Hand-over note: servo front steering axle

I visited a company that runs robot-car workshops in schools. It owns the cars and repairs them itself. Worn or broken steering is its most common repair. It wants a complete servo-driven front steering axle, with wheels, as a bolt-on unit.

**Numbers**
- 3,000 a year, at €14 each from us.
- We are a small maker of model-car kits. There is money for five new moulds at most, and assembly is by hand.

**What it must do**
- Carry 0.3 kg on the axle, on smooth, dry indoor floors.
- Turn the wheels at least 30° each way, and go from full left to full right in a quarter of a second at 4.8 V.
- Weigh no more than 80 g.

**Room**
- No more than 150 mm wide, 80 mm front to back and 55 mm above the floor, with the wheels at any angle.
- Track at least 110 mm, so that the car doesn't tip.

**The car, which is fixed**
- The nose is a flat deck, 3 mm thick and 60 mm wide. Its top face is about 7 mm above the floor.
- It has four M3 clearance holes on 30 mm across the car by 13 mm along it. They will drill more holes if we say where.
- Wheelbase is 160 mm.
- The controller supplies 4.8 to 6 V and pulses of 1 to 2 ms, with 1.5 ms for straight ahead. It has a three-pin header (0.64 mm square pins at 2.54 mm pitch), 150 mm from the axle.

**Repair**
- Their technician must be able to change the servo in 15 minutes with hand tools, without solder or glue.
- Parts that wear should come off singly.

**Design reasoning**

**What the car asks of the axle**

With 0.3 kg on the axle and about 60 g of its own, the floor carries 0.36 × 9.81 = 3.5 N, or 1.8 N a wheel. On a bump, one wheel may take it all. The steering must turn both loaded wheels, and full pulses must not drive anything into anything else.

**Steering two wheels from one servo**

1. **Each wheel gets its own kingpin.** A single beam on a centre pivot has fewer parts. Yet at the least track of 110 mm, with 38 mm wheels of no width, it sweeps 2 × (55 sin 30° + 19 cos 30°) = 88 mm front to back. The limit is 80.

2. **Three parallel cranks, each 37.5 mm long, share one tie bar.** The servo's lever and both steering arms stay parallel, so the bar moves without turning and one plain pin can drive it. Angled arms would steer more truly: with kingpins 88 mm apart and a 160 mm wheelbase, an inner wheel at 30° wants its partner at about 24°. But the bar would then turn as it moves, and the lever would need a further link. I accept some tyre scrub.

3. **A bought 9 g servo drives it.** If the tyres slid bodily round their kingpins, with friction of 0.8 and 17.25 mm from kingpin to tyre middle, both would need 2 × 1.8 × 0.8 × 17.25 = 50 N mm. The servo stalls at 130 N mm, but I allow it only 40 for lasting work. Free wheels partly roll round and steering moves are short, so the real need should be lower, but that isn't shown. At 500°/s it crosses 90° in 0.18 s unloaded. If speed falls evenly towards stall, 50 N mm makes that 0.29 s.

**A beam without a mould**

4. **Two flat plates hold the kingpins top and bottom.** In a single 2 mm plate, 0.2 mm of play would let a wheel lean by almost 6°. Two plates, 22 mm between their middles, cut that to about 0.5°. A moulded beam would need a fifth tool, which €14 at this volume can hardly repay. So both plates, the lever and the tie bar are laser-cut from 2 mm black acrylic.

5. **The servo plate is 28 mm wide at the window and 22 mm beside it, then tapers to 9 mm at its ends.** With 3.5 N at one kingpin, 30 mm from the standoff, the moment is 105 N mm. The two strips at the window's end are 6.4 mm wide each, which gives about 12 MPa. Acrylic breaks at roughly 70.

6. **The standoffs are 20 mm long.** With 15 mm, the lever's screw head would pass 1.2 mm above the chassis plate, where M3 nuts stand 2.4 mm high. With 20 mm it passes at 6.2 mm. Half the gap, the 2 mm plate and the 7 mm deck height put the axle 19 mm above the floor, hence 38 mm tyres.

**Hanging the servo between the wheels**

7. **The servo hangs output down through the upper plate.** Its lever then runs near axle height, level with the steering arms. With its output up, the lever would be some 25 mm above them. The case stands 50 mm above the floor.

8. **The output sits 5.5 mm off centre.** This keeps the servo and its screws central; only the tie bar's middle hole moves. At 45° the 6.5 mm lever clears the nearer standoff by 8.5 cos 45° − 3.25 − 1.6 = 1.2 mm.

**Joints that can be taken apart**

9. **One nylon knuckle serves both sides.** Its 4.2 mm spigots turn in 4.4 mm holes. The kingpin screws tighten on the spigots' ends, 0.4 mm clear of the plates, so they can't clamp them. The shoulders have 0.2 mm each side and take the weight first.

10. **The steering arm's outer part is a separate nylon ball link on an M3 stud.** It costs a mould, but a worn eye comes off alone. Knuckle, gap and link add up to 9.7 + 0.2 + 27.6 = 37.5 mm. The link is screwed home, then turned back until its eye is level.

11. **Brass balls of 6.4 mm snap into the eyes and bolt to the bar.** A neck under each ball holds the bar 0.6 mm below the lever.

12. **A steel drive pin joins lever and bar.** At stall it carries 130 / 37.5 = 3.5 N. A push-on sleeve behind a barb holds it.

13. **Each wheel is held by a nut on a 2.5 mm steel axle that turns in the knuckle.** A press fit would need no nut, but a worn rim would then take its axle with it. So an M2.5 lock nut clamps the rim against a 5 mm flange on the axle. The nut sits 3.4 mm deep in the rim's face, in an 8 mm well that admits a slim 5 mm nut driver, and adds nothing to the width. A collar holds the axle with 0.3 mm of end float. At full lock the axle's inner end clears the lever by 4 mm.

**Making**

- Plates, tie bar, lever: laser-cut acrylic, no tooling.
- Knuckle: PA6, with side cores for the three holes across the mould's opening. The gate is on the unused arm boss, where nothing seats.
- Ball link: PA6, moulded flat. The parting steps round the eye, so that its lips can stretch off the core's ball pin.
- Rim: ABS, in an open-and-shut tool.
- Tyre: natural rubber, stripped from its mould.
- Ball: turned brass. Drive pin and axle: turned free-cutting steel, nickel plated.
- Bought: servo with horn, lead and socket; standoffs, collars, studs, sleeve, screws and nuts.

**Assembly**

1. Stretch the tyres on the rims and push in the axles up to their flanges. Hold each axle by its inner 5 mm, which runs in nothing, and tighten its nut until the rim no longer turns on it.
2. Snap the balls into the links, drive in the studs, and screw the links to the knuckles.
3. Screw servo and upper plate to the standoffs, to 0.04 N m only. That is about 100 N on 3.77 mm² of acrylic, or 27 MPa.
4. Screw the lever to the horn, centre the servo, and fit the horn. Its 21 teeth can leave the lever up to 8.6° off centre.
5. Set in the knuckles and fit their upper kingpin screws. Add the chassis plate, and tighten its standoff and kingpin screws.
6. Fit wheels and collars.
7. Bolt on the tie bar, then fit the drive pin and its sleeve.
8. Bolt to the deck, with the nuts between the plates. The deck needs two 5 mm holes, 28 mm apart across the car and midway between the two rows of M3 holes, for the lower standoff screws.

The three-core lead runs from the servo's base straight to the header and crosses no moving joint.

To change the servo, undo the four lower screws; the chassis plate stays on the car. Take out the drive pin, the horn's centre screw and the two ear screws. The sleeve is replaced each time.

**Check against the brief**

- Width 150 mm: met. 135 straight ahead, under 149 as the wheels swing.
- Front to back 80 mm: met, about 72 over the whole swing.
- Height 55 mm: met, 50.
- Track 110 mm: met with the horn centred, 122.5 straight ahead and 112 at full lock. With the horn half a tooth off it is missed at full lock, with about 109, and needs the finer setting named below.
- Mass 80 g: estimated at 61; to be weighed.
- Load 0.3 kg: plate stress met, 12 MPa against 70, and about 37 even if the window's corners triple it. Steering under load to be tested; if it lastingly needs over 40 N mm, the servo must be stronger.
- Steering 30°: met, 45° at full pulses. The tyres stay about 4 mm clear of the plates.
- Quarter of a second: 0.18 s unloaded, but missed at 50 N mm, with 0.29 s. It needs a faster servo, or the buyer's word that 30° each way will do, which takes 0.20 s; then to be tested under load.
- Deck holes and height: met, 3.2 mm holes on 30 × 13 mm, and a plate 7 mm above the floor.
- Supply and header: met, 4.8 to 6 V and three ways at 2.54 mm. The lead is about 230 mm long, for 150. Straight ahead at 1.5 ms: open, see below.
- Five moulds: met, four.
- Servo change in 15 minutes: to be tested. No solder or glue is needed.
- Worn parts singly: met for tyre, rim, axle, ball, ball link and knuckle.
- €14: not costed; parts, moulds and hand assembly must be priced at 3,000 a year before release. Untooled plates, one knuckle for both sides and a stock servo serve it.

**Weak spots**

- The only end stops are the servo's own, beyond 90°. Pulses that command more than about 53° drive the lever into the inner end of an axle, so the controller must keep to 1 to 2 ms. Even that can reach 45 + 8.6 = 53.6° with the horn half a tooth off. The lever needs a finer setting on the horn, or the buyer must say whether the controller can be trimmed.
- Nothing protects the servo's gears when a wheel hits a wall, and acrylic is brittle. Both stay open: the lever needs a sprung or slipping joint, and the plates an impact sum or a tougher sheet.
- Play at the drive pin and ball is 0.5 mm, or 0.8° at a wheel, before kingpins and gears add theirs.
- The kingpin screws' heads are 4.4 mm above the floor. The deck's underside is at 4 mm and the M3 bolts' heads hang below it, so it suits smooth floors only.

design.py (build123d, millimetres) builds the pieces and their assembly, and ends with product, the parts list, where each made piece names the folder of its shop programs. Its other words: bodies: what moves as one, the first standing still; joins: how the copies of a body hold; joints: a tree, each at 0 in the pose drawn; loops: pins that close a linkage; couples: gears, screws, belts and cables; cables: drawn only; order: each copy with the way it comes from, and how far; show: about six seconds of the product at work; part_of: the larger machine; carries: the load of its use; yearly: how many are made in a year; spec: the ratings, loads, sizes and flows of such a product; drives: what moves each axis; tools: tool points with their payload. Part 1 of 2:

FILE: design.py
import math

from build123d import *


# The axle's own frame: X along the axle, Y along the steering arms, Z along the kingpins toward the servo.
# Linkage
WIDTH = 135
KINGPIN_X = 44
ARM = 37.5  # kingpin to ball, and servo output to drive pin
OUTPUT_X = -5.5
LOCK, DRIVING_LOCK = 45, 30  # what pulses of 1 to 2 ms command, and what a car uses of it

# Acrylic pieces
SHEET = 2
GAP = 20
PLATE_END_X, PLATE_END_W = 49.5, 9
PLATE_KNEE_X, PLATE_W = 33, 22
PLATE_CORNER_R = 2
SWELL_X, SWELL_W = 17.5, 28
WINDOW_L, WINDOW_W = 23.3, 12.6  # bay of a 9 g (SG90 class) servo, up to 23.1 x 12.2
EAR_X = 14  # its two screws, 28 apart
M2_CLEAR, M25_CLEAR, M3_CLEAR = 2.2, 2.7, 3.2
PIVOT_PLAY = 0.2  # of the kingpin spigots and the drive pin in their cut holes
MOUNT_X, MOUNT_Y = 30, 13
BAR_W = 10
LEVER_W = 6.5
LEVER_SCREW_Y = 13.5

# Bought standoff
STANDOFF_D, KNURL_TEETH, KNURL_DEPTH, KNURL_R = 3.2, 16, 0.08, 0.3
STANDOFF_THREAD, STANDOFF_PITCH, STANDOFF_DRILL = 2, 0.4, 1.6
STANDOFF_THREAD_L, STANDOFF_DRILL_L = 6.8, 8

# All mouldings
LEAD_IN, ROOT_R = 0.3, 0.5
DRAFT, LEAST_DRAFT = 1, 0.6

# Knuckle
KNUCKLE_FLOAT = 0.4  # outlasts the moulding's and the standoffs' tolerance and the nylon's swelling
KNUCKLE_H = GAP - KNUCKLE_FLOAT
KNUCKLE_REACH = 9.7
KINGPIN_BOSS_D, ARM_BOSS_D, AXLE_BOSS_D = 9, 8.6, 7.4
SPIGOT_D, SPIGOT_BORE = 4.2, 2.7  # the journal in each plate; its screw passes clear, and is tightened on its end
HEAD_FLOAT = 0.4  # spigot's end beyond the plate: twice the shoulder's float, so that the shoulder takes the weight
SPIGOT_Z = GAP / 2 + SHEET + HEAD_FLOAT
KINGPIN_PILOT, STUD_PILOT = 2.1, 2.75  # the stud's hole tapers through M3's pitch diameter, 2.675
KINGPIN_PILOT_L, STUD_PILOT_L = 6.8, 7.3
AXLE_BORE = 2.7  # 0.2 of play on the axle

# Ball link
EYE_D, EYE_T = 10, 3
SHANK_D = 5.8
FOOT_GAP = 0.2  # the link is turned back from the knuckle until its eye lies level, by half a turn at most
LINK_L = ARM - KNUCKLE_REACH - FOOT_GAP  # eye's centre to the foot, from which the arm's length is set
NECK_Y, SHOULDER_Y = 7.5, 12.5  # the eye narrows to the shank; the shank is fully round
FLATS_AF, FLATS_L = 5.2, 7
LINK_CORE_D, LINK_HOLE_L = 1.8, 17.5  # cores the shank out beyond the step on which the stud bottoms
BALL_D, BALL_W, BALL_BORE = 6.4, 4.8, 2.6
BALL_NECK_D, BALL_NECK_Z, BALL_NECK_R = 4.4, -2.9, 1  # the neck stands on the tie bar and keeps it 0.6 clear of the lever
SEAT_D, SEAT_MOUTH = 6.5, 6.2  # the ball snaps in past the lips and has 0.1 of play; a lip stretches 4.8% off the mould's ball pin
LIP_Z = math.sqrt(SEAT_D ** 2 - SEAT_MOUTH ** 2) / 2
STUD_D, STUD_PITCH, STUD_L, STUD_IN = 3, 0.5, 16, 6.5  # the last is its depth in the knuckle

# Wheel: z runs outward from the tyre's inner face
TYRE_D, TYRE_W = 38, 12.5
TYRE_SHOULDER_R = 1.5
TREAD_PITCHES, TREAD_DEPTH, TREAD_GROOVE = 32, 0.4, 0.5
TREAD_ROW = 3.7  # middle groove to side groove
SIPE_SLANT, SIPE_W, SIPE_DEPTH = 3, 0.7, 0.3
NOTCH_DOWN, NOTCH_IN = 1.5, 1.8  # a shoulder notch runs so far down the sidewall and into the tread
SIDEWALL_RING_D = 31.5
TYRE_STRETCH = 0.025  # moulded so much under the rim, and drawn as moulded
BARREL_D, BARREL_L, RIM_WALL = 33, 10.2, 1.1
FACE_D, FACE_Z, FACE_BORE = 25.6, 12.4, 22.8
SPOKE_PAIRS, SPOKE_W = 5, 1.5
SPOKE_SPLAY, SPOKE_ROOT = 13.5, 0.2  # each spoke leans from its pair's middle, and starts beside it
SLIT_FROM, WINDOW_FROM = 5.7, 5.2
NUT_SEAT_Z, NUT_WELL_D = 9, 8  # the lock nut lies below the rim's face, with room for a slim 5 mm nut driver
NUT_BOSS_D, NUT_FLOOR_T = 9.8, 2  # the boss backs the well, and stays inside the windows
HUB_D, HUB_RIB_R, HUB_RIB_T, HUB_RIB_Z = 5.6, 3.7, 1, 1
AXLE_D, AXLE_L, AXLE_CHAMFER = 2.5, 43.2, 0.3
AXLE_THREAD_L, AXLE_PITCH = 4.5, 0.45  # M2.5, for the lock nut
AXLE_FLANGE_D, AXLE_FLANGE_T = 5, 0.8  # the nut clamps the rim against it
AXLE_INNER_X = 24
HUB_BORE = 2.6  # slides on the axle
AXLE_FLOAT = 0.15
COLLAR_D, COLLAR_L, COLLAR_BORE, COLLAR_CHAMFER = 7, 4.5, 2.6, 0.3
SET_SCREW_D, SET_SCREW_L, SET_SCREW_PITCH = 2, 2, 0.4
COLLAR_SINK_D = 2.4
WHEEL_X = WIDTH / 2 - TYRE_W
AXLE_FLANGE_Z = KINGPIN_X + KNUCKLE_REACH + AXLE_FLOAT - AXLE_INNER_X  # from the axle's inner end
HUB_Z = AXLE_INNER_X + AXLE_FLANGE_Z + AXLE_FLANGE_T - WHEEL_X

# Drive pin and retainer
PIN_L, PIN_POINT_L, PIN_POINT_D, PIN_TIP_D = 11.5, 1.5, 1.8, 0.6
PIN_HEAD_D, PIN_HEAD_T = 4.4, 0.7
PIN_D, PIN_SEAT_D, PIN_BARB_D = 2.5, 2, 2.2  # journal, the retainer's seat, and the barb beyond it
PIN_FLOAT, SEAT_SPARE = 0.2, 0.1  # under the head and under the retainer; between the retainer and the barb
RETAINER_D, RETAINER_L = 5.4, 3.2
RETAINER_BORE = 1.9  # 0.1 tight on its seat

# Bought 9 g servo, with the parts in its clear case: z runs from its base to its output
CASE_L, CASE_W, CASE_R, CASE_WALL = 22.6, 12.2, 0.8, 0.8
BASE_H, DECK_Z, EAR_Z, COVER_Z, TOWER_Z, SPLINE_Z = 5, 16.5, 19, 22.5, 26.7, 29.9
DECK_T = 1
EARS_L, EAR_SLOT = 32.2, 1.1
EAR_RIM, EAR_LAND, EAR_POCKET = 0.9, 4.4, 0.6  # a pocket lies each side of the screw's land
COVER_R = 0.4
TOWER_D, TURRET_D = 11.6, 5.8
CASE_SCREW_X, CASE_SCREW_Y, CASE_SCREW_D, CASE_SCREW_L, CASE_POST_D = 10.1, 4.9, 1, 20, 2.4
CASE_SCREW_HEAD_D, CASE_SCREW_HEAD_T = 1.9, 0.6
SPLINE_D, SPLINE_ROOT_D, SPLINE_TEETH = 4.8, 4.4, 21  # SG90 output spline
HORN_HUB_D, HORN_HUB_L, HORN_T, HORN_TIP_D, HORN_TIP_Y = 7, 4.3, 1.4, 4.2, 15.5
HORN_HOLES, HORN_HOLE_PITCH, HORN_HOLE_D = 6, 2, 1
HORN_SCREW_D, HORN_SCREW_L, HORN_PILOT = 2, 8, 1.5
STAGES = [(0.2, 9, 47), (0.25, 10, 38), (0.3, 8, 32), (0.4, 7, 23)]  # module, pinion, wheel: 261 to 1
GEAR_SHIFT, GEAR_ADDENDUM, GEAR_BACKLASH = 0.4, 0.85, 0.1  # in modules
GEAR_LEVELS = [(16.6, 17.7, 19.3), (18, 19.2, 21.3), (19.4, 21, 25.6), (21.4, 24.8, 25.6)]  # wheel from, wheel to, top
GEAR_PIN_D, POT_SHAFT_D, MOTOR_SHAFT_D, GEAR_PLAY = 1.2, 1.4, 1, 0.06
GEAR_PIN_X = OUTPUT_X + STAGES[3][0] * sum(STAGES[3][1:]) / 2
MOTOR_X = GEAR_PIN_X + STAGES[0][0] * sum(STAGES[0][1:]) / 2
MOTOR_D, MOTOR_AF, MOTOR_L, MOTOR_NOSE_D, MOTOR_BORE = 10, 8, 12, 3.6, 6.6
POT_D, POT_H, POT_BUSH_D, POT_SHAFT_Z, POT_FLATS, GEAR_FLOAT = 9.4, 3.5, 2.1, 24, 1, 0.1
STOP_R, STOP_POST_ANGLE = 3.6, 62  # the output gear's lug meets the cover's posts beyond 90 degrees
ARMATURE_POLES, ARMATURE_Z, WIPER_D = 3, -1.5, 6.6
CHIP_X, CHIP_PIN_PITCH, CHIP_ROWS, PASSIVES_X, PASSIVES_PITCH = 0.5, 1.27, 4.9, -3.6, 2.4  # on the board
MOTOR_TAG_Y, POT_TAG_X, POT_TAG_PITCH, TAG_L = 3.2, 2.5, 2.5, 1.5
BOARD_X, BOARD_L, BOARD_W, BOARD_T, BOARD_Z = -3.5, 10.2, 10.4, 0.8, 2.9
UNDER_DECK_Z = DECK_Z - DECK_T
CORE_D, WIRE_D = 1.2, 0.6
LEAD_Z = BOARD_Z + BOARD_T + CORE_D / 2
SOCKET_L, SOCKET_W, SOCKET_T, SOCKET_PITCH = 14, 7.8, 2.6, 2.54  # three-way JR socket for 0.64 square pins
CONTACT_X, CONTACT_W, LATCH_WINDOW_X, LATCH_WINDOW, LATCH_X, LATCH_L = 2, 1.8, 9.2, 1.6, 6.9, 4.2
LATCH_SINK, SOCKET_KEY = 0.15, 0.5  # the tongues lie below the face; two bevelled edges key the socket
LEAD_PAD_X, MOTOR_PAD_X = BOARD_X - 3, BOARD_X + 4

# Levels along the kingpins
SERVO_BASE_Z = GAP / 2 + SHEET + EAR_Z
HORN_FACE_Z = SERVO_BASE_Z - SPLINE_Z - HORN_T
LEVER_Z = HORN_FACE_Z - SHEET
BAR_Z = BALL_NECK_Z - SHEET
PIN_SHOULDER_Z = HORN_FACE_Z - BAR_Z + 2 * PIN_FLOAT  # from under the pin's head
PIN_BARB_Z = PIN_SHOULDER_Z + RETAINER_L + SEAT_SPARE

TIP = math.degrees(math.asin(TYRE_D / 2 / math.hypot(SERVO_BASE_Z, CASE_W / 2)) - math.atan2(CASE_W / 2, SERVO_BASE_Z))

UP = (Align.CENTER, Align.CENTER, Align.MIN)
DOWN = (Align.CENTER, Align.CENTER, Align.MAX)
SIDES = (-1, 1)


def slope(length, angle=DRAFT):
    return length * math.tan(math.radians(angle))


def polar(radius, angle):
    return radius * math.cos(math.radians(angle)), radius * math.sin(math.radians(angle))


def section(points):
    """A half section (radius, z), ready to revolve about Z."""
    with BuildSketch(Plane.XZ) as half:
        Polygon(*points, align=None)
    return half.sketch


# ---------------------------------------------------------------- laser-cut acrylic
def plate_outline(swell):
    with BuildSketch() as outline:
        quarter = [(PLATE_END_X, PLATE_END_W / 2), (PLATE_KNEE_X, PLATE_W / 2)]
        upper = quarter + [(-x, y) for x, y in reversed(quarter)]
        Polygon(*upper, *[(-x, -y) for x, y in upper], align=None)
        fillet(outline.vertices(), PLATE_CORNER_R)
        if swell:
            with BuildLine():
                for side in SIDES:
                    ThreePointArc((-SWELL_X, side * PLATE_W / 2), (0, side * SWELL_W / 2), (SWELL_X, side * PLATE_W / 2))
                    Line((side * SWELL_X, -PLATE_W / 2), (side * SWELL_X, PLATE_W / 2))
            make_face()
        with GridLocations(2 * KINGPIN_X, 0, 2, 1):
            Circle((SPIGOT_D + PIVOT_PLAY) / 2, mode=Mode.SUBTRACT)
        with GridLocations(2 * EAR_X, 0, 2, 1):
            Circle(M2_CLEAR / 2, mode=Mode.SUBTRACT)
    return outline.sketch


def make_servo_plate():
    with BuildPart() as plate:
        extrude(plate_outline(swell=True), SHEET)
        with BuildSketch():
            RectangleRounded(WINDOW_L, WINDOW_W, CASE_R)
        extrude(amount=SHEET, mode=Mode.SUBTRACT)
    return plate.part


def make_chassis_plate():
    with BuildPart() as plate:
        extrude(plate_outline(swell=False), SHEET)
        with GridLocations(MOUNT_X, MOUNT_Y, 2, 2):
            Hole(M3_CLEAR / 2)
    return plate.part


def make_tie_bar():
    with BuildPart() as bar:
        with BuildSketch():
            SlotCenterToCenter(2 * KINGPIN_X, BAR_W)
            with GridLocations(2 * KINGPIN_X, 0, 2, 1):
                Circle(M25_CLEAR / 2, mode=Mode.SUBTRACT)
            with Locations((OUTPUT_X, 0)):
                Circle((PIN_D + PIVOT_PLAY) / 2, mode=Mode.SUBTRACT)
        extrude(amount=SHEET)
    return bar.part


def make_lever():
    with BuildPart() as lever:
        with BuildSketch():
            with Locations((0, ARM / 2)):
                SlotCenterToCenter(ARM, LEVER_W, rotation=90)
            with Locations((0, 0), (0, LEVER_SCREW_Y)):
                Circle(M2_CLEAR / 2, mode=Mode.SUBTRACT)
            with Locations((0, ARM)):
                Circle((PIN_D + PIVOT_PLAY) / 2, mode=Mode.SUBTRACT)
        extrude(amount=SHEET)
    return lever.part


# ---------------------------------------------------------------- turned pieces
def make_ball():
    with BuildPart() as ball:
        with BuildSketch(Plane.XZ) as half:
            Circle(BALL_D / 2)
            Rectangle(BALL_D, BALL_W, align=(Align.MIN, Align.CENTER), mode=Mode.INTERSECT)
            Rectangle(BALL_NECK_D / 2, -BALL_NECK_Z, align=(Align.MIN, Align.MAX))
            fillet(half.vertices().filter_by_position(Axis.X, 1, BALL_D).sort_by(Axis.Y)[1], BALL_NECK_R)
        revolve(axis=Axis.Z)
        Hole(BALL_BORE / 2)
    return ball.part


def make_axle():
    """z = 0 is the inner end; the rim sits between the flange and the nut on the threaded outer end."""
    with BuildPart() as axle:
        Cylinder(AXLE_D / 2, AXLE_L, align=UP)
        chamfer(axle.edges().filter_by(GeomType.CIRCLE), AXLE_CHAMFER)
        with Locations((0, 0, AXLE_FLANGE_Z)):
            Cylinder(AXLE_FLANGE_D / 2, AXLE_FLANGE_T, align=UP)
    return axle.part


def make_drive_pin():
    """A flat-headed, pointed pin; z = 0 is under the head. The retainer is pushed over the barb until it meets the shoulder."""
    with BuildPart() as pin:
        Cylinder(PIN_HEAD_D / 2, PIN_HEAD_T, align=DOWN)
        Cylinder(PIN_D / 2, PIN_SHOULDER_Z, align=UP)
        Cylinder(PIN_SEAT_D / 2, PIN_BARB_Z, align=UP)
        revolve(section([(0, PIN_BARB_Z), (PIN_BARB_D / 2, PIN_BARB_Z), (PIN_POINT_D / 2, PIN_L - PIN_POINT_L), (PIN_TIP_D / 2, PIN_L), (0, PIN_L)]), Axis.Z)
    return pin.part


# ---------------------------------------------------------------- mouldings
def pilot(diameter, depth):
    """A cored hole with its lead-in, from z = 0 down."""
    with BuildPart() as hole:
        revolve(section([(0, 0), (0, -depth), (diameter / 2 - slope(depth, LEAST_DRAFT), -depth),
                         (diameter / 2, -LEAD_IN), (diameter / 2 + LEAD_IN, 0)]), Axis.Z)
    return hole.part


def make_knuckle():
    """A six-way cross, the same left and right: kingpin along Z, axle along X, steering arm along Y."""
    shoulders = [Plane((0, 0, side * KNUCKLE_H / 2), z_dir=(0, 0, side)) for side in SIDES]
    arm_ends = [Plane((0, side * KNUCKLE_REACH, 0), z_dir=(0, side, 0)) for side in SIDES]
    kingpin_pilot, stud_pilot = pilot(KINGPIN_PILOT, KINGPIN_PILOT_L), pilot(STUD_PILOT, STUD_PILOT_L)
    end_r, bore_r = KINGPIN_BOSS_D / 2 - slope(KNUCKLE_H / 2, LEAST_DRAFT), AXLE_BORE / 2
    with BuildPart() as knuckle:
        revolve(section([(0, -KNUCKLE_H / 2), (end_r, -KNUCKLE_H / 2), (KINGPIN_BOSS_D / 2, 0), (end_r, KNUCKLE_H / 2), (0, KNUCKLE_H / 2)]), Axis.Z)
        Cylinder(ARM_BOSS_D / 2, 2 * KNUCKLE_REACH, rotation=(90, 0, 0))
        Cylinder(AXLE_BOSS_D / 2, 2 * KNUCKLE_REACH, rotation=(0, 90, 0))
        fillet(knuckle.edges().filter_by(GeomType.BSPLINE), ROOT_R)
        fillet([e for f in knuckle.faces().filter_by(GeomType.PLANE) for e in f.edges()], LEAD_IN)
        for side in SIDES:  # the end of the arm boss that carries no link takes the gate, and is drafted from the parting
            split(bisect_by=Plane((0, -KNUCKLE_REACH, 0), z_dir=(0, 1, -side * slope(1))))
        Cylinder(SPIGOT_D / 2, 2 * SPIGOT_Z)
        ends = knuckle.edges().filter_by(GeomType.CIRCLE).group_by(Axis.Z)
        chamfer(ends[0] + ends[-1], LEAD_IN)
        with Locations(*shoulders):
            Cylinder(SPIGOT_BORE / 2, SPIGOT_Z - KNUCKLE_H / 2, align=UP, mode=Mode.SUBTRACT)
            add(kingpin_pilot, mode=Mode.SUBTRACT)
        with Locations(*arm_ends):
            add(stud_pilot, mode=Mode.SUBTRACT)
        with BuildSketch():
            half = [(KNUCKLE_REACH, 0), (KNUCKLE_REACH, bore_r + LEAD_IN), (KNUCKLE_REACH - LEAD_IN, bore_r)]
            Polygon(*half, *[(-x, r) for x, r in reversed(half)], align=None)
        revolve(axis=Axis.X, mode=Mode.SUBTRACT)
    return knuckle.part


def make_ball_link():
    """The eye is at the origin; the shank runs to -Y."""
    neck = Vector(SHANK_D / 2, -NECK_Y)
    tangent = polar(EYE_D / 2, math.degrees(math.atan2(neck.Y, neck.X) + math.acos(EYE_D / 2 / neck.length)))
    holes = [pilot(STUD_PILOT, STUD_L - STUD_IN - FOOT_GAP), pilot(LINK_CORE_D, LINK_HOLE_L)]
    with BuildPart() as link:
        with BuildSketch(Plane.XZ.offset(NECK_Y)):
            Circle(SHANK_D / 2)
        extrude(amount=LINK_L - NECK_Y)
        with BuildSketch(Plane.YZ):  # the shank is scooped down to the eye's thickness
            for side in SIDES:
                Polygon(*[(-NECK_Y, side * EYE_T / 2), (-NECK_Y, side * SHANK_D), (-SHOULDER_Y, side * (SHANK_D / 2 + 0.1))][::side], align=None)
        extrude(amount=SHANK_D, both=True, mode=Mode.SUBTRACT)
        with BuildSketch(Plane.XZ.offset(LINK_L - FLATS_L)):  # spanner flats, drafted from the parting
            Circle(SHANK_D)
            a, b = FLATS_AF / 2, FLATS_AF / 2 - slope(FLATS_AF / 2)
            Polygon((a, 0), (b, a), (-b, a), (-a, 0), (-b, -a), (b, -a), align=None, mode=Mode.SUBTRACT)
        extrude(amount=FLATS_L, mode=Mode.SUBTRACT)
        with BuildSketch():
            with BuildLine():
                ThreePointArc(tangent, (0, EYE_D / 2), (-tangent[0], tangent[1]))
                Polyline((-tangent[0], tangent[1]), (-neck.X, neck.Y), (neck.X, neck.Y), tangent)
            make_face()
        extrude(amount=EYE_T / 2, both=True)
        Sphere(SEAT_D / 2, mode=Mode.SUBTRACT)
        for side in SIDES:  # the lips that hold the ball, with their lead-in
            revolve(section([(0, side * LIP_Z), (SEAT_MOUTH / 2, side * LIP_Z), (SEAT_MOUTH / 2 + 0.1, side * EYE_T / 2), (0, side * EYE_T / 2)]), Axis.Z, mode=Mode.SUBTRACT)
        with Locations(Plane.XZ.offset(LINK_L)):
            add(holes, mode=Mode.SUBTRACT)
    return link.part


def rim_windows():
    """The openings of one fifth of the rim's face: the slit within a pair of spokes, and the window between two pairs."""
    ring_r, half_pitch = FACE_BORE / 2, 180 / SPOKE_PAIRS
    faces = []
    for middle, splay, start, offset in ((0, SPOKE_SPLAY, SLIT_FROM, SPOKE_ROOT - SPOKE_W / 2), (half_pitch, half_pitch - SPOKE_SPLAY, WINDOW_FROM, -SPOKE_ROOT - SPOKE_W / 2)):
        sin, cos = math.sin(math.radians(splay)), math.cos(math.radians(splay))
        nose_r = (start * sin + offset) / (1 - sin)
        nose = Vector(start + nose_r - nose_r * sin, nose_r * cos)
        corner = Vector(*polar(ring_r, splay + math.degrees(math.asin(offset / ring_r))))
        with BuildSketch() as opening:
            with BuildLine():
                ThreePointArc(nose, (start, 0), (nose.X, -nose.Y))
                Line((nose.X, -nose.Y), (corner.X, -corner.Y))
                ThreePointArc((corner.X, -corner.Y), (ring_r, 0), corner)
                Line(corner, nose)
            make_face()
            fillet(opening.vertices().group_by(Axis.X)[-1], ROOT_R)
        faces.append(opening.sketch.rotate(Axis.Z, middle))
    return faces


def make_rim():
    barrel_r, web_z = BARREL_D / 2, BARREL_L - RIM_WALL
    openings = rim_windows()
    with BuildPart() as rim:
        with BuildSketch(Plane.XZ) as half:
            Polygon((0, FACE_Z), (0, HUB_Z), (HUB_D / 2, HUB_Z), (HUB_D / 2 + slope(web_z - HUB_Z), web_z),
                    (barrel_r - RIM_WALL - slope(web_z), web_z), (barrel_r - RIM_WALL, 0), (barrel_r, 0), (barrel_r - slope(BARREL_L, LEAST_DRAFT), BARREL_L),
                    (FACE_D / 2, BARREL_L), (FACE_D / 2 - slope(FACE_Z - BARREL_L), FACE_Z), align=None)
            fillet(half.vertices().filter_by_position(Axis.Y, web_z - 0.1, FACE_Z + 0.1).filter_by_position(Axis.X, 1, BARREL_D), ROOT_R)
        revolve(axis=Axis.Z)
        with BuildSketch(Plane.XY.offset(web_z)):  # hub ribs
            with PolarLocations(HUB_D / 2, SPOKE_PAIRS):
                Rectangle(2 * HUB_RIB_R - HUB_D, HUB_RIB_T)
        extrude(amount=HUB_RIB_Z - web_z, taper=LEAST_DRAFT)
        with BuildSketch(Plane.XY.offset(FACE_Z)):
            with PolarLocations(0, SPOKE_PAIRS):
                add(openings)
        extrude(amount=web_z - FACE_Z, taper=DRAFT, mode=Mode.SUBTRACT)
        boss_z, boss_r, well_r = NUT_SEAT_Z - NUT_FLOOR_T, NUT_BOSS_D / 2, NUT_WELL_D / 2
        revolve(section([(0, boss_z), (boss_r - slope(BARREL_L - boss_z), boss_z), (boss_r, BARREL_L), (0, BARREL_L)]), Axis.Z)  # boss behind the nut's well
        revolve(section([(0, NUT_SEAT_Z), (well_r - slope(FACE_Z - NUT_SEAT_Z), NUT_SEAT_Z), (well_r, FACE_Z), (0, FACE_Z)]), Axis.Z, mode=Mode.SUBTRACT)
        with Locations(-Plane.XY.offset(HUB_Z)):
            CounterSinkHole(HUB_BORE / 2, HUB_BORE / 2 + LEAD_IN, FACE_Z - HUB_Z, 90)
    return rim.part


def make_tyre():
    """A cup that is stretched over the rim's barrel; its outer sidewall closes round the rim's face."""
    tread_r, middle = TYRE_D / 2, TYRE_W / 2
    bore_r, lip_r = (d / 2 * (1 - TYRE_STRETCH) for d in (BARREL_D, FACE_D))
    with BuildPart() as tyre:
        with BuildSketch(Plane.XZ) as half:
            Polygon((bore_r, 2 * LEAD_IN), (BARREL_D / 2, 0), (tread_r, 0), (tread_r, TYRE_W), (SIDEWALL_RING_D / 2 + 0.4, TYRE_W), (SIDEWALL_RING_D / 2, TYRE_W - 0.3),
                    (SIDEWALL_RING_D / 2 - 0.4, TYRE_W), (lip_r, FACE_Z - LEAD_IN), (lip_r, BARREL_L),
                    (bore_r - ROOT_R, BARREL_L), (bore_r, BARREL_L - ROOT_R), align=None)
            fillet(half.vertices().group_by(Axis.X)[-1], TYRE_SHOULDER_R)
            with Locations(*[(tread_r, middle + row * TREAD_ROW) for row in (-1, 0, 1)]):
                Rectangle(2 * TREAD_DEPTH, TREAD_GROOVE, mode=Mode.SUBTRACT)
        revolve(axis=Axis.Z)
        with BuildPart(mode=Mode.PRIVATE) as pitch:
            with BuildSketch(Plane.YZ.offset(tread_r - SIPE_DEPTH)):  # two rows of slanted sipes, from groove to groove
                a, b = -SIPE_SLANT / 2, (TREAD_ROW - TREAD_GROOVE) / 2 + 0.1
                with Locations(*[(0, middle + side * TREAD_ROW / 2) for side in SIDES]):
                    Polygon((-a - SIPE_W / 2, -b), (-a + SIPE_W / 2, -b), (a + SIPE_W / 2, b), (a - SIPE_W / 2, b), align=None)
            extrude(amount=1)
            with BuildSketch(Plane.XZ):  # shoulder notches
                for edge, inward in ((0, 1), (TYRE_W, -1)):
                    notch = [(tread_r - NOTCH_DOWN, edge - inward), (tread_r + 1, edge - inward), (tread_r + 1, edge + inward * NOTCH_IN),
                             (tread_r - SIPE_DEPTH, edge + inward * NOTCH_IN), (tread_r - NOTCH_DOWN / 2, edge + inward * 0.7), (tread_r - NOTCH_DOWN, edge + inward * 0.3)]
                    Polygon(*notch[::inward], align=None)
            extrude(amount=TREAD_GROOVE / 2, both=True)
        with PolarLocations(0, TREAD_PITCHES):
            add(pitch.part, mode=Mode.SUBTRACT)
    return tyre.part


# ---------------------------------------------------------------- the bought servo, in its parts
def case_corners():
    return GridLocations(2 * CASE_SCREW_X, 2 * CASE_SCREW_Y, 2, 2)


def case_outline(z):
    with BuildSketch(Plane.XY.offset(z)) as outline:
        RectangleRounded(CASE_L, CASE_W, CASE_R)
    return outline.sketch


def case_room(z):
    with BuildSketch(Plane.XY.offset(z)) as room:
        Rectangle(CASE_L - 2 * CASE_WALL, CASE_W - 2 * CASE_WALL)
        with case_corners():
            Circle(CASE_POST_D / 2, mode=Mode.SUBTRACT)
    return room.sketch


def make_servo_base():
    with BuildPart() as base:
        extrude(case_outline(0), BASE_H)
        extrude(case_room(CASE_WALL), BASE_H, mode=Mode.SUBTRACT)
        with Locations(*[(BOARD_X, side * (CASE_W / 2 - CASE_WALL - 0.4), CASE_WALL) for side in SIDES]):  # ledges for the board
            Box(BOARD_L - 2, 0.8, BOARD_Z - CASE_WALL, align=UP)
        with Locations((MOTOR_X + MOTOR_AF / 2 - 0.3, 0, CASE_WALL)):  # rib under the motor
            Box(1.4, 2, UNDER_DECK_Z - MOTOR_L - CASE_WALL, align=UP)
        with Locations((-CASE_L / 2, 0, BASE_H)):  # notch for the lead
            Box(3 * CASE_WALL, 3 * CORE_D + 0.4, 2 * (BASE_H - LEAD_Z), align=DOWN, mode=Mode.SUBTRACT)
        with Locations(-Plane.XY), case_corners():
            CounterBoreHole(CASE_SCREW_D / 2 + 0.05, CASE_SCREW_HEAD_D / 2 + 0.05, CASE_SCREW_HEAD_T)
    return base.part


def make_servo_case():
    with BuildPart() as case:
        extrude(case_outline(BASE_H), DECK_Z - BASE_H)
        extrude(case_room(BASE_H), UNDER_DECK_Z - BASE_H, mode=Mode.SUBTRACT)
        with Locations((MOTOR_X - MOTOR_AF / 2 - CASE_WALL / 2, 0, UNDER_DECK_Z)):  # wall of the motor's pocket
            Box(CASE_WALL, CASE_W - 2 * CASE_WALL, MOTOR_L / 2, align=DOWN)
        with Locations((GEAR_PIN_X, 0, UNDER_DECK_Z)):
            Cylinder(GEAR_PIN_D - 0.1, 1, align=DOWN)
        with case_corners():
            Hole(CASE_SCREW_D / 2 + 0.05)
        for x, diameter in ((MOTOR_X, MOTOR_NOSE_D), (OUTPUT_X, POT_BUSH_D), (GEAR_PIN_X, GEAR_PIN_D)):
            with Locations((x, 0, DECK_Z)):
                Hole(diameter / 2, DECK_T)
    return case.part


def make_servo_cover():
    with BuildPart() as cover:
        extrude(case_outline(DECK_Z), COVER_Z - DECK_Z)
        fillet(cover.edges().group_by(Axis.Z)[-1], COVER_R / 2)
        with BuildSketch(Plane.XY.offset(DECK_Z)):  # ears
            RectangleRounded(EARS_L, CASE_W, CASE_R)
            with GridLocations(2 * EAR_X, 0, 2, 1):
                Circle(M2_CLEAR / 2, mode=Mode.SUBTRACT)
            with GridLocations(EARS_L, 0, 2, 1):
                Rectangle(EARS_L - 2 * EAR_X, EAR_SLOT, mode=Mode.SUBTRACT)
        extrude(amount=EAR_Z - DECK_Z)
        with BuildSketch(Plane.XY.offset(DECK_Z)):  # pockets in the ears
            Rectangle(EARS_L - 2 * EAR_RIM, CASE_W - 2 * EAR_RIM)
            Rectangle(CASE_L, CASE_W, mode=Mode.SUBTRACT)
            Rectangle(EARS_L, EAR_LAND, mode=Mode.SUBTRACT)
        extrude(amount=EAR_POCKET, mode=Mode.SUBTRACT)
        with BuildSketch(Plane.XY.offset(COVER_Z)):  # tower over the output gear, turret over the last pinion
            for x, diameter in ((OUTPUT_X, TOWER_D), (GEAR_PIN_X, TURRET_D)):
                with Locations((x, 0)):
                    Circle(diameter / 2)
        extrude(amount=TOWER_Z - COVER_Z)
        fillet(cover.edges().group_by(Axis.Z)[-1], COVER_R)
        roof_z = TOWER_Z - DECK_T
        extrude(case_room(DECK_Z), COVER_Z - CASE_WALL - DECK_Z, mode=Mode.SUBTRACT)
        with BuildSketch(Plane.XY.offset(roof_z)):
            for x, diameter in ((OUTPUT_X, TOWER_D), (GEAR_PIN_X, TURRET_D)):
                with Locations((x, 0)):
                    Circle(diameter / 2 - CASE_WALL - 0.05)
        extrude(amount=DECK_Z - roof_z, mode=Mode.SUBTRACT)
        with Locations((OUTPUT_X, 0, roof_z)):  # stop posts
            with Locations(*[polar(STOP_R, side * STOP_POST_ANGLE) for side in SIDES]):
                Cylinder(0.5, 0.7, align=DOWN)
        with Locations((OUTPUT_X, 0, TOWER_Z)):
            Hole(SPLINE_D / 2 + 0.05, DECK_T)
        with Locations((GEAR_PIN_X, 0, roof_z)):
            Cylinder(GEAR_PIN_D / 2, DECK_T / 2, align=UP, mode=Mode.SUBTRACT)
        with Locations((0, 0, DECK_Z)), case_corners():
            Cylinder(CASE_SCREW_D / 2, COVER_Z - DECK_Z - 1, align=UP, mode=Mode.SUBTRACT)
    return cover.part


def make_case_screw():
    with BuildPart() as screw:
        Cylinder(CASE_SCREW_HEAD_D / 2, CASE_SCREW_HEAD_T, align=UP)
        Cylinder(CASE_SCREW_D / 2, CASE_SCREW_L, align=DOWN)
        with Locations((0, 0, CASE_SCREW_HEAD_T)), PolarLocations(0, 2, angular_range=180):
            Box(1.2, 0.3, 0.4, align=DOWN, mode=Mode.SUBTRACT)
    return screw.part


def spur(module, teeth, shift, z, first_tooth):
    """An involute outline at height z, with a tooth on the angle first_tooth."""
    pressure, pitch_r = math.radians(20), module * teeth / 2
    base_r, tip_r, root_r = pitch_r * math.cos(pressure), pitch_r + module * (GEAR_ADDENDUM + shift), pitch_r + module * (shift - 1.15)
    involute = lambda a: math.tan(a) - a
    half_tooth = (math.pi / 2 + 2 * shift * math.tan(pressure) - GEAR_BACKLASH) / teeth + involute(pressure)
    half_angle = lambda r: math.degrees(half_tooth - involute(math.acos(min(base_r / r, 1))))
    radii = (root_r, (max(base_r, root_r) + tip_r) / 2, tip_r)
    with BuildSketch(Plane.XY.offset(z)) as outline:
        with BuildLine():
            for k in range(teeth):
                angle = first_tooth + k * 360 / teeth
                rising, falling = ([polar(r, angle + side * half_angle(r)) for r in radii] for side in SIDES)
                ThreePointArc(*rising)
                Line(rising[-1], falling[-1])
                ThreePointArc(*falling[::-1])
                Line(falling[0], polar(root_r, angle + 360 / teeth - half_angle(root_r)))
        make_face()
    return outline.sketch


def driven_wheel(stage):
    """The wheel of a stage, with a gap toward its pinion."""
    module, _, teeth = STAGES[stage]
    return spur(module, teeth, -GEAR_SHIFT, GEAR_LEVELS[stage][0], (180 if stage == 2 else 0) + 180 / teeth)


def make_compound_gear(stage):
    bottom, step, top = GEAR_LEVELS[stage]
    module, teeth, _ = STAGES[stage + 1]
    wheel, pinion = driven_wheel(stage), spur(module, teeth, GEAR_SHIFT, step, 0 if stage == 1 else 180)
    with BuildPart() as gear:
        extrude(wheel, step - bottom, dir=(0, 0, 1))
        extrude(pinion, top - step, dir=(0, 0, 1))
        Cylinder(((POT_SHAFT_D if stage == 1 else GEAR_PIN_D) + GEAR_PLAY) / 2, top, align=UP, mode=Mode.SUBTRACT)
    return gear.part


def make_motor_pinion():
    module, teeth, _ = STAGES[0]
    outline = spur(module, teeth, GEAR_SHIFT, GEAR_LEVELS[0][0], 180)
    with BuildPart() as pinion:
        extrude(outline, GEAR_LEVELS[1][0] - GEAR_LEVELS[0][0], dir=(0, 0, 1))
        Cylinder(MOTOR_SHAFT_D / 2, COVER_Z, align=UP, mode=Mode.SUBTRACT)
    return pinion.part


def spline(z):
    with BuildSketch(Plane.XY.offset(z)) as outline:
        Polygon(*[polar((SPLINE_ROOT_D if k % 2 else SPLINE_D - 0.02) / 2, k * 180 / SPLINE_TEETH) for k in range(2 * SPLINE_TEETH)], align=None)
    return outline.sketch


def pot_flats(z):
    with BuildSketch(Plane.XY.offset(z)) as outline:
        Circle(POT_SHAFT_D / 2)
        Rectangle(POT_FLATS, 2 * POT_SHAFT_D, mode=Mode.INTERSECT)
    return outline.sketch


def make_servo_output():
    bottom, step, top = GEAR_LEVELS[3]
    wheel, teeth, flats = driven_wheel(3), spline(TOWER_Z), pot_flats(bottom)
    with BuildPart() as gear:
        extrude(wheel, step - bottom, dir=(0, 0, 1))
        with Locations((0, 0, step)):
            Cylinder(SPLINE_D / 2 + 0.5, top - step, align=UP)
            Cylinder(SPLINE_D / 2, TOWER_Z - step, align=UP)
            with Locations((-STOP_R, 0)):  # stop lug
                Box(1.4, 2, top - step - 0.1, align=UP)
        extrude(teeth, SPLINE_Z - TOWER_Z, dir=(0, 0, 1))
        extrude(flats, POT_SHAFT_Z - bottom, dir=(0, 0, 1), mode=Mode.SUBTRACT)
        with Locations((0, 0, SPLINE_Z)):
            Hole(HORN_PILOT / 2, HORN_SCREW_L - SHEET - HORN_T + 0.7)
    return gear.part


def make_gear_pin():
    with BuildPart() as pin:
        with Locations((0, 0, UNDER_DECK_Z)):
            Cylinder(GEAR_PIN_D / 2, TOWER_Z - DECK_T / 2 - UNDER_DECK_Z, align=UP)
    return pin.part


def make_motor():
    """Can with magnets and end cap; z = 0 is its front face."""
    with BuildPart() as motor:
        with BuildSketch():
            Circle(MOTOR_D / 2)
            Rectangle(MOTOR_AF, 2 * MOTOR_D, mode=Mode.INTERSECT)
        extrude(amount=-MOTOR_L)
        Cylinder(MOTOR_NOSE_D / 2, DECK_T, align=UP)
        with Locations((0, 0, -0.5)):
            Cylinder(MOTOR_BORE / 2, MOTOR_L - 1.5, align=DOWN, mode=Mode.SUBTRACT)
        Hole((MOTOR_SHAFT_D + GEAR_PLAY) / 2)
        with Locations(*[(0, side * MOTOR_TAG_Y, -MOTOR_L) for side in SIDES]):  # solder tags
            Box(1.2, 0.3, TAG_L, align=DOWN)
    return motor.part


def make_motor_rotor():
    """Shaft, three-pole armature and commutator."""
    with BuildPart() as rotor:
        with Locations((0, 0, -MOTOR_L)):
            Cylinder(MOTOR_SHAFT_D / 2, MOTOR_L + GEAR_LEVELS[1][0] - UNDER_DECK_Z, align=UP)
        with Locations((0, 0, -0.6)):
            Cylinder(1, MOTOR_L - 1.7, align=DOWN)
        with BuildSketch(Plane.XY.offset(ARMATURE_Z)):
            Circle(MOTOR_BORE / 2 - 0.2)
            with PolarLocations(MOTOR_BORE / 2 - 0.8, ARMATURE_POLES):
                Rectangle(2, 1, mode=Mode.SUBTRACT)
        extrude(amount=-MOTOR_L / 2)
    return rotor.part


def make_potentiometer():
    """z = 0 lies against the deck; its bush carries the second gear."""
    with BuildPart() as pot:
        Cylinder(POT_D / 2, POT_H, align=DOWN)
        Cylinder(POT_BUSH_D / 2, GEAR_LEVELS[1][0] - GEAR_FLOAT - UNDER_DECK_Z, align=UP)
        with Locations((0, 0, -1)):
            Cylinder(POT_D / 2 - 1, POT_H - 2, align=DOWN, mode=Mode.SUBTRACT)
        Hole((POT_SHAFT_D + GEAR_PLAY) / 2)
        with Locations((POT_TAG_X, 0, -POT_H)), GridLocations(0, POT_TAG_PITCH, 1, 3):  # solder tags
            Box(0.3, 1, TAG_L, align=DOWN)
    return pot.part


def make_pot_shaft():
    """The shaft with its wiper disc, and the flats that key the output gear."""
    key_z = GEAR_LEVELS[3][0] - UNDER_DECK_Z
    flats = pot_flats(key_z)
    with BuildPart() as shaft:
        with Locations((0, 0, -POT_H)):
            Cylinder(POT_SHAFT_D / 2, POT_H + key_z, align=UP)
        with Locations((0, 0, -1.05)):
            Cylinder(WIPER_D / 2, POT_H - 2.1, align=DOWN)
        extrude(flats, POT_SHAFT_Z - GEAR_LEVELS[3][0], dir=(0, 0, 1))
    return shaft.part


def make_servo_board():
    with BuildPart() as board:
        Box(BOARD_L, BOARD_W, BOARD_T, align=UP)
        with Locations((PASSIVES_X, 0)), GridLocations(0, PASSIVES_PITCH, 1, 3):  # chip capacitors and resistor
            Box(1.6, 0.8, 0.8, align=DOWN)
    return board.part


def make_servo_chip():
    """Servo controller and motor bridge in an SO-8 package."""
    with BuildPart() as chip:
        Box(4.9, 3.9, 1.5, align=DOWN)
        with GridLocations(CHIP_PIN_PITCH, CHIP_ROWS, 4, 2):
            Box(0.4, 1.1, 0.6, align=DOWN)
    return chip.part


def make_socket():
    """z = 0 is the middle of its thickness; the lead enters at x = 0, the pins at the far end."""
    with BuildPart() as housing:
        Box(SOCKET_L, SOCKET_W, SOCKET_T, align=(Align.MIN, Align.CENTER, Align.CENTER))
        chamfer(housing.edges().filter_by(Axis.X).group_by(Axis.Z)[0], SOCKET_KEY)
        with Locations((LATCH_X - LATCH_L / 2, 0, SOCKET_T / 2)):
            Box(LATCH_WINDOW_X + LATCH_WINDOW / 2 - LATCH_X + LATCH_L / 2, SOCKET_W, LATCH_SINK, align=(Align.MIN, Align.CENTER, Align.MAX), mode=Mode.SUBTRACT)
        with GridLocations(0, SOCKET_PITCH, 1, 3):
            Box(SOCKET_L - 1, CONTACT_W, CONTACT_W, align=(Align.MIN, Align.CENTER, Align.CENTER), mode=Mode.SUBTRACT)
            with Locations((SOCKET_L, 0)):
                Box(2, 1, 1, mode=Mode.SUBTRACT)
            with Locations((LATCH_WINDOW_X, 0, SOCKET_T / 2)):  # latch windows
                Box(LATCH_WINDOW, LATCH_WINDOW, 1, mode=Mode.SUBTRACT)
        with Locations((LATCH_X, 0, SOCKET_T / 2)), GridLocations(0, SOCKET_PITCH, 1, 4):  # slits between the latch tongues
            Box(LATCH_L, 0.4, 0.6, mode=Mode.SUBTRACT)
    return housing.part


def make_contact():
    with BuildPart() as contact:
        with Locations((CONTACT_X, 0)):
            Box(SOCKET_L - 1 - CONTACT_X, CONTACT_W, CONTACT_W, align=(Align.MIN, Align.CENTER, Align.CENTER))
        with Locations((SOCKET_L - 1, 0)):
            Box(12, 0.7, 0.7, mode=Mode.SUBTRACT)
    return contact.part


def make_horn():
    """The single-arm horn that comes with the servo; z = 0 is its outer face."""
    teeth = spline(HORN_T)
    with BuildPart() as horn:
        with BuildSketch():
            Circle(HORN_HUB_D / 2)
            with Locations((0, HORN_TIP_Y)):
                Circle(HORN_TIP_D / 2)
            Polygon((-HORN_HUB_D / 2 + 0.4, 0), (HORN_HUB_D / 2 - 0.4, 0), (HORN_TIP_D / 2, HORN_TIP_Y), (-HORN_TIP_D / 2, HORN_TIP_Y), align=None)
        extrude(amount=HORN_T)
        Cylinder(HORN_HUB_D / 2, HORN_HUB_L, align=UP)
        extrude(teeth, HORN_HUB_L, dir=(0, 0, 1), mode=Mode.SUBTRACT)
        Hole(M2_CLEAR / 2)
        with Locations(*[(0, HORN_TIP_Y - k * HORN_HOLE_PITCH) for k in range(HORN_HOLES)]):
            Hole(HORN_HOLE_D / 2)
        with Locations((0, LEVER_SCREW_Y)):
            Hole(HORN_PILOT / 2)
    return horn.part


# ---------------------------------------------------------------- bought fasteners
def make_pan_screw(diameter, length, head_d, head_h, point=0.0, washer_d=0.0):
    """A cross-recessed pan head screw; a tapping screw has a point."""
    radius, edge = diameter / 2, 0.12 * diameter
    tip = [(0.2 * radius, -length), (radius, point - length)] if point else [(radius - edge, -length), (radius, edge - length)]
    with BuildPart() as screw:
        Cylinder(head_d / 2, head_h, align=UP)
        fillet(screw.edges().sort_by(Axis.Z)[-1], 0.52 * head_h)
        if washer_d:
            Cylinder(washer_d / 2, 0.4, align=UP)
        revolve(section([(0, -length), *tip, (radius, 0), (0, 0)]), Axis.Z)
        for plane in (Plane.XZ, Plane.YZ):
            with BuildSketch(plane):
                Polygon((-0.29 * head_d, head_h), (-0.1 * head_d, 0.4 * head_h), (0.1 * head_d, 0.4 * head_h), (0.29 * head_d, head_h), align=None)
            extrude(amount=0.07 * head_d, both=True, mode=Mode.SUBTRACT)
    return screw.part


def make_nut():
    """ISO 10511 M2.5, with a nylon insert: locking fluid would craze the acrylic."""
    with BuildPart() as nut:
        with BuildSketch():
            RegularPolygon(2.5, 6, major_radius=False)
        extrude(amount=2)
        revolve(section([(1.25, 0), (2.48, 0), (2.9, 0.3), (2.9, 1.7), (2.48, 2), (1.25, 2)]), Axis.Z, mode=Mode.INTERSECT)
        revolve(section([(1.25, 2), (2.35, 2), (2.35, 2.4), (2, 2.75), (1.25, 2.75)]), Axis.Z)
    return nut.part


def make_standoff():
    """Straight-knurled brass post, tapped M2 at both ends."""
    with BuildPart() as post:
        with BuildSketch() as ribs:
            Polygon(*[polar(STANDOFF_D / 2 - KNURL_DEPTH * (k % 2), k * 180 / KNURL_TEETH) for k in range(2 * KNURL_TEETH)], align=None)
            fillet(ribs.vertices(), KNURL_R)
        extrude(amount=GAP)
        for end in (Plane.XY.offset(GAP), -Plane.XY):
            with Locations(end):
                Hole(STANDOFF_THREAD / 2, STANDOFF_THREAD_L)
                Hole(STANDOFF_DRILL / 2, STANDOFF_DRILL_L)
    return post.part


def make_collar():
    with BuildPart() as collar:
        Cylinder(COLLAR_D / 2, COLLAR_L, align=UP)
        Hole(COLLAR_BORE / 2)
        chamfer(collar.edges().filter_by(GeomType.CIRCLE), COLLAR_CHAMFER)
        with Locations(Plane((COLLAR_D / 2, 0, COLLAR_L / 2), z_dir=(1, 0, 0))):
            CounterSinkHole(SET_SCREW_D / 2, COLLAR_SINK_D / 2, COLLAR_D / 2, 90)
    return collar.part


def make_retainer():
    """The push-on sleeve that is sold for 2 mm model shafts."""
    with BuildPart() as sleeve:
        Cylinder(RETAINER_D / 2, RETAINER_L, align=UP)
        fillet(sleeve.edges().filter_by(GeomType.CIRCLE), LEAD_IN)
        Hole(RETAINER_BORE / 2)
    return sleeve.part


def make_grub(diameter, length):
    """A headless screw with a hexagon socket, chamfered at both ends, from z = 0 down."""
    with BuildPart() as grub:
        Cylinder(diameter / 2, length, align=DOWN)
        chamfer(grub.edges().filter_by(GeomType.CIRCLE), 0.12 * diameter)
        with BuildSketch():
            RegularPolygon(diameter / 4, 6, major_radius=False)
        extrude(amount=-0.4 * diameter, mode=Mode.SUBTRACT)
    return grub.part


# ---------------------------------------------------------------- places
POSE = Pos(0, 0, TYRE_D / 2) * Rot(90 + TIP, 0, 0)
FLIP = Rot(180, 0, 0)
SERVO = POSE * Pos(0, 0, SERVO_BASE_Z) * FLIP
KINGPINS = [POSE * Pos(side * KINGPIN_X, 0, 0) for side in SIDES]
OUTWARD = [POSE * Rot(0, side * 90, 0) for side in SIDES]  # z runs out along the axle
CRANK = POSE * Pos(OUTPUT_X, 0, 0)
COLLAR_X = KINGPIN_X - KNUCKLE_REACH - AXLE_FLOAT - COLLAR_L
COLLARS = [out * Pos(0, 0, COLLAR_X) * Rot(0, 0, -90) for out in OUTWARD]
WHEELS = [out * Pos(0, 0, WHEEL_X) for out in OUTWARD]

LEAD = [(-19.5, -26, 8.3, -90), (-28, -24.5, 14, -35), (-36.5, -26, 14, 10), (-44.5, -28.5, 14, 80), (-53, -37.5, 12, 170), (-55, -48, 12, 235),
        (-48.5, -55, 13, 305), (-41, -61, 13.5, 375), (-32.5, -70, 12, 400), (-22, -78, 10, 400), (-12, -82, 8, 395), (-3, -85.5, 5, 345),
        (9, -84, 4, 285), (21.5, -84.5, 6, 260), (37, -84.5, 9, 260), (48, -88, 12, 275), (51.5, -97.5, 11, 315), (43, -112.5, 7, 325)]
SOCKET_AT, SOCKET_HEADING, SOCKET_ROLL = (30.5, -130), -121, -43
SOCKET_Z = Vector(polar(SOCKET_W / 2 - SOCKET_KEY, -SOCKET_ROLL)).Y + Vector(polar(SOCKET_T / 2, SOCKET_ROLL)).X
SOCKET = Pos(*SOCKET_AT, SOCKET_Z) * Rot(0, 0, SOCKET_HEADING) * Rot(SOCKET_ROLL, 0, 0)

def point(place, *xyz):
    return list((place * Pos(*xyz)).position)


def way(place, *xyz):
    return list((place * Pos(*xyz)).position - place.position)


if __name__ == "__main__":
    standoff, knuckle, link, ball = make_standoff(), make_knuckle(), make_ball_link(), make_ball()
    rim, tyre, axle, collar = make_rim(), make_tyre(), make_axle(), make_collar()
    post_screw = make_pan_screw(2, 8, 4, 1.6)
    kingpin_screw = make_pan_screw(2.6, 8, 4.9, 2.16, point=2.08)
    ball_bolt = make_pan_screw(2.5, 12, 5, 2.1)
    horn_screw = make_pan_screw(HORN_SCREW_D, HORN_SCREW_L, 3.6, 1.5, point=1.6, washer_d=5)
    nut, stud, set_screw = make_nut(), make_grub(STUD_D, STUD_L), make_grub(SET_SCREW_D, SET_SCREW_L)
    case_screw, contact = make_case_screw(), make_contact()
    faces = (Location(), FLIP)
    assembly = Compound(children=[
        POSE * Pos(0, 0, GAP / 2) * make_servo_plate(),  # Servo plate-1
        POSE * Pos(0, 0, -GAP / 2 - SHEET) * make_chassis_plate(),  # Chassis plate-1
        *[POSE * Pos(side * EAR_X, 0, -GAP / 2) * standoff for side in SIDES],  # Standoff
        *[POSE * Pos(side * EAR_X, 0, SERVO_BASE_Z - DECK_Z) * post_screw for side in SIDES],  # Standoff screw
        *[POSE * FLIP * Pos(side * EAR_X, 0, GAP / 2 + SHEET) * post_screw for side in SIDES],  # Standoff screw
        SERVO * make_servo_case(),  # Servo case-1
        SERVO * make_servo_base(),  # Servo base-1
        SERVO * make_servo_cover(),  # Servo cover-1
        *[SERVO * Pos(0, 0, CASE_SCREW_HEAD_T) * corner * FLIP * case_screw for corner in case_corners().locations],  # Servo case screw
        SERVO * Pos(MOTOR_X, 0, UNDER_DECK_Z) * make_motor(),  # Servo motor-1
        SERVO * Pos(MOTOR_X, 0, UNDER_DECK_Z) * make_motor_rotor(),  # Servo rotor-1
        SERVO * Pos(MOTOR_X, 0, 0) * make_motor_pinion(),  # Servo pinion-1
        SERVO * Pos(GEAR_PIN_X, 0, 0) * make_gear_pin(),  # Servo gear pin-1
        SERVO * Pos(GEAR_PIN_X, 0, 0) * make_compound_gear(0),  # Servo first gear-1
        SERVO * Pos(OUTPUT_X, 0, 0) * make_compound_gear(1),  # Servo second gear-1
        SERVO * Pos(GEAR_PIN_X, 0, 0) * make_compound_gear(2),  # Servo third gear-1
        SERVO * Pos(OUTPUT_X, 0, 0) * make_servo_output(),  # Servo output-1
        SERVO * Pos(OUTPUT_X, 0, UNDER_DECK_Z) * make_potentiometer(),  # Servo potentiometer-1
        SERVO * Pos(OUTPUT_X, 0, UNDER_DECK_Z) * make_pot_shaft(),  # Servo pot shaft-1
        SERVO * Pos(BOARD_X, 0, BOARD_Z) * make_servo_board(),  # Servo board-1
        SERVO * Pos(BOARD_X + CHIP_X, 0, BOARD_Z) * make_servo_chip(),  # Servo chip-1
        SOCKET * make_socket(),  # Socket-1
        *[SOCKET * Pos(0, k * SOCKET_PITCH, 0) * contact for k in (-1, 0, 1)],  # Socket contact
        CRANK * Pos(0, 0, HORN_FACE_Z) * make_horn(),  # Horn-1
        CRANK * Pos(0, 0, LEVER_Z) * make_lever(),  # Lever-1
        *[CRANK * Pos(0, y, LEVER_Z) * FLIP * horn_screw for y in (0, LEVER_SCREW_Y)],  # Horn screw
        CRANK * Pos(0, ARM, BAR_Z - PIN_FLOAT) * make_drive_pin(),  # Drive pin-1
        CRANK * Pos(0, ARM, HORN_FACE_Z + PIN_FLOAT) * make_retainer(),  # Retainer-1
        POSE * Pos(0, ARM, BAR_Z) * make_tie_bar(),  # Tie bar-1
        *[pivot * Pos(0, ARM, 0) * ball for pivot in KINGPINS],  # Ball
        *[pivot * Pos(0, ARM, BALL_W / 2) * ball_bolt for pivot in KINGPINS],  # Ball bolt
        *[pivot * Pos(0, ARM, BAR_Z) * FLIP * nut for pivot in KINGPINS],  # Lock nut
        *[wheel * Pos(0, 0, NUT_SEAT_Z) * nut for wheel in WHEELS],  # Lock nut
        *[pivot * knuckle for pivot in KINGPINS],  # Knuckle
        *[pivot * face * Pos(0, 0, SPIGOT_Z) * kingpin_screw for face in faces for pivot in KINGPINS],  # Kingpin screw
        *[pivot * Pos(0, KNUCKLE_REACH - STUD_IN, 0) * Rot(90, 0, 0) * stud for pivot in KINGPINS],  # Stud
        *[pivot * Pos(0, ARM, 0) * link for pivot in KINGPINS],  # Ball link
        *[out * Pos(0, 0, AXLE_INNER_X) * axle for out in OUTWARD],  # Axle
        *[wheel * rim for wheel in WHEELS],  # Rim
        *[wheel * tyre for wheel in WHEELS],  # Tyre
        *[place * collar for place in COLLARS],  # Collar
        *[place * Pos(AXLE_D / 2 + SET_SCREW_L, 0, COLLAR_L / 2) * Rot(0, 90, 0) * set_screw for place in COLLARS],  # Set screw
    ])

SERVO_UNIT = "9 g micro servo DXW90, 4.8 to 6 V, with 261:1 gearbox and lead"
BLUE_CASE = {"bought": SERVO_UNIT, "finish": "#0818d8 clear", "material": "PC"}
NYLON_GEAR = {"bought": SERVO_UNIT, "finish": "white plastic", "material": "PA6"}
ACRYLIC = {"material": "acrylic", "finish": "black plastic"}
KINGPIN_AXIS = way(POSE, 0, 0, 1)
TO_SERVO, TO_CHASSIS, TO_BAR = KINGPIN_AXIS, way(POSE, 0, 0, -1), way(POSE, 0, 1, 0)
HANDS = (("left", 1), ("right", 2))
SERVO_PARTS = ["Servo case-1", "Servo base-1", "Servo cover-1", *[f"Servo case screw-{k}" for k in (1, 2, 3, 4)], "Servo motor-1", "Servo rotor-1",
               "Servo pinion-1", "Servo gear pin-1", "Servo first gear-1", "Servo second gear-1", "Servo third gear-1", "Servo output-1",
               "Servo potentiometer-1", "Servo pot shaft-1", "Servo board-1", "Servo chip-1"]
SOCKET_PARTS = ["Socket-1", *[f"Socket contact-{k}" for k in (1, 2, 3)]]


def on_beam(place, at, heading):
    return ["beam", point(place, *at), way(place, *heading)]


def lead_core(k, finish):
    """One core of the flat lead, from its pad on the servo's board to its contact in the socket."""
    out = [on_beam(SERVO, (x, k * CORE_D, LEAD_Z), (-1, 0, 0)) for x in (LEAD_PAD_X, -CASE_L / 2 - 0.5)]
    into = [on_beam(SOCKET, (x, k * SOCKET_PITCH, 0), (1, 0, 0)) for x in (-0.5, CONTACT_X)]
    middle = [Vector(point(SERVO, -CASE_L / 2, 0, LEAD_Z)), *[Vector(p[:3]) for p in LEAD], SOCKET.position]
    free = []
    for before, here, after, (*_, roll) in zip(middle, middle[1:], middle[2:], LEAD):
        heading = ((after - here).normalized() + (here - before).normalized()).normalized()
        across = Vector(0, 0, 1).cross(heading).normalized().rotate(Axis((0, 0, 0), heading), roll)
        free.append(["beam", list(here + across * k * CORE_D), list(heading)])
    return {"d": CORE_D, "finish": finish, "through": out + free + into}


def servo_wire(start, end, finish):
    heading = (Vector(end) - Vector(start)).normalized()
    return {"d": WIRE_D, "finish": finish, "through": [on_beam(SERVO, start, heading), on_beam(SERVO, end, heading)]}


def put(copies, direction, travel):
    return {"put": copies, "from": direction, "travel": travel}


def hinge(name, on, moves, at, axis=KINGPIN_AXIS, **words):
    return {"name": name, "type": "hinge", "on": on, "moves": moves, "at": at, "axis": axis, **words}


product = {
    "name": "Servo front steering axle",
    "yearly": 3000,
    "part_of": "small robot car",
    "pieces": {
        "Servo plate": {"folder": "servo_plate", **ACRYLIC},
        "Chassis plate": {"folder": "chassis_plate", **ACRYLIC},
        "Tie bar": {"folder": "tie_bar", **ACRYLIC},
        "Lever": {"folder": "lever", **ACRYLIC},
        "Ball": {"folder": "ball", "material": "brass C360", "finish": "brass"},
        "Axle": {"folder": "axle", "material": "free-cutting steel 11SMnPb30", "finish": "nickel",
                 "threads": [{"male": True, "d": AXLE_D, "pitch": AXLE_PITCH, "from": [0, 0, AXLE_L - AXLE_THREAD_L], "to": [0, 0, AXLE_L]}]},
        "Drive pin": {"folder": "drive_pin", "material": "free-cutting steel 11SMnPb30", "finish": "nickel"},
        "Knuckle": {"folder": "knuckle", "material": "PA6", "finish": "#efebdc plastic"},
        "Ball link": {"folder": "ball_link", "material": "PA6", "finish": "black plastic"},
        "Rim": {"folder": "rim", "material": "ABS", "finish": "white plastic"},
        "Tyre": {"folder": "tyre", "material": "rubber NR", "finish": "black rubber"},
        "Servo case": {**BLUE_CASE, "grams": 1.0},
        "Servo base": {**BLUE_CASE, "grams": 0.6},
        "Servo cover": {**BLUE_CASE, "grams": 1.1},
        "Servo case screw": {"bought": SERVO_UNIT, "finish": "steel", "material": "steel", "grams": 0.13},
        "Servo motor": {"bought": SERVO_UNIT, "finish": "steel", "material": "steel", "grams": 2.3},
        "Servo rotor": {"bought": SERVO_UNIT, "finish": "copper", "material": "steel", "grams": 1.1},
        "Servo pinion": {**NYLON_GEAR, "grams": 0.01},
        "Servo gear pin": {"bought": SERVO_UNIT, "finish": "steel", "material": "steel", "grams": 0.1},
        "Servo first gear": {**NYLON_GEAR, "grams": 0.09},
        "Servo second gear": {**NYLON_GEAR, "grams": 0.1},
        "Servo third gear": {**NYLON_GEAR, "grams": 0.15},
        "Servo output": {**NYLON_GEAR, "grams": 0.33},
        "Servo potentiometer": {"bought": SERVO_UNIT, "finish": "#58b848 plastic", "material": "PA6", "grams": 0.5},
        "Servo pot shaft": {"bought": SERVO_UNIT, "finish": "brass", "material": "brass", "grams": 0.25},
        "Servo board": {"bought": SERVO_UNIT, "finish": "#14703c plastic", "material": "FR4", "grams": 0.25},
        "Servo chip": {"bought": SERVO_UNIT, "finish": "black plastic", "material": "epoxy", "grams": 0.08},
        "Socket": {"bought": "3-way JR servo socket, 2.54 pitch, 3 A", "finish": "black plastic", "material": "PA6", "grams": 0.2},
        "Socket contact": {"bought": "3-way JR servo socket, 2.54 pitch, 3 A", "finish": "tin", "material": "brass", "grams": 0.08},
        "Horn": {"bought": "single-arm servo horn, 21 teeth", "finish": "white plastic", "material": "acetal (POM)", "grams": 0.3},
        "Horn screw": {"bought": "washer-head tapping screw 2 x 8", "finish": "nickel", "material": "steel", "grams": 0.3,
                       "threads": [{"male": True, "d": HORN_SCREW_D, "pitch": -0.6, "from": [0, 0, 0], "to": [0, 0, -HORN_SCREW_L]}]},
        # It forms its own thread in the nylon, which locks it. It is driven onto the step in the link.
        # The link is then screwed on until its foot touches the knuckle, and turned back, never on, until its eye lies level.
        "Stud": {"bought": "socket set screw M3 x 16", "finish": "steel", "material": "steel", "grams": 0.7,
                 "threads": [{"male": True, "d": STUD_D, "pitch": -STUD_PITCH, "from": [0, 0, 0], "to": [0, 0, -STUD_L]}]},
        "Standoff": {"bought": "knurled brass standoff M2 x 20, female both ends", "finish": "brass", "material": "brass", "grams": 0.9,
                     "threads": [{"male": False, "d": STANDOFF_THREAD, "pitch": STANDOFF_PITCH, "from": [0, 0, z], "to": [0, 0, z + inward * STANDOFF_THREAD_L]}
                                 for z, inward in ((0, 1), (GAP, -1))]},
        "Collar": {"bought": "shaft collar 2.6 x 7 x 4.5, tapped M2", "finish": "nickel", "material": "brass", "grams": 1.2,
                   "threads": [{"male": False, "d": SET_SCREW_D, "pitch": SET_SCREW_PITCH, "from": [COLLAR_D / 2, 0, COLLAR_L / 2], "to": [COLLAR_BORE / 2, 0, COLLAR_L / 2]}]},
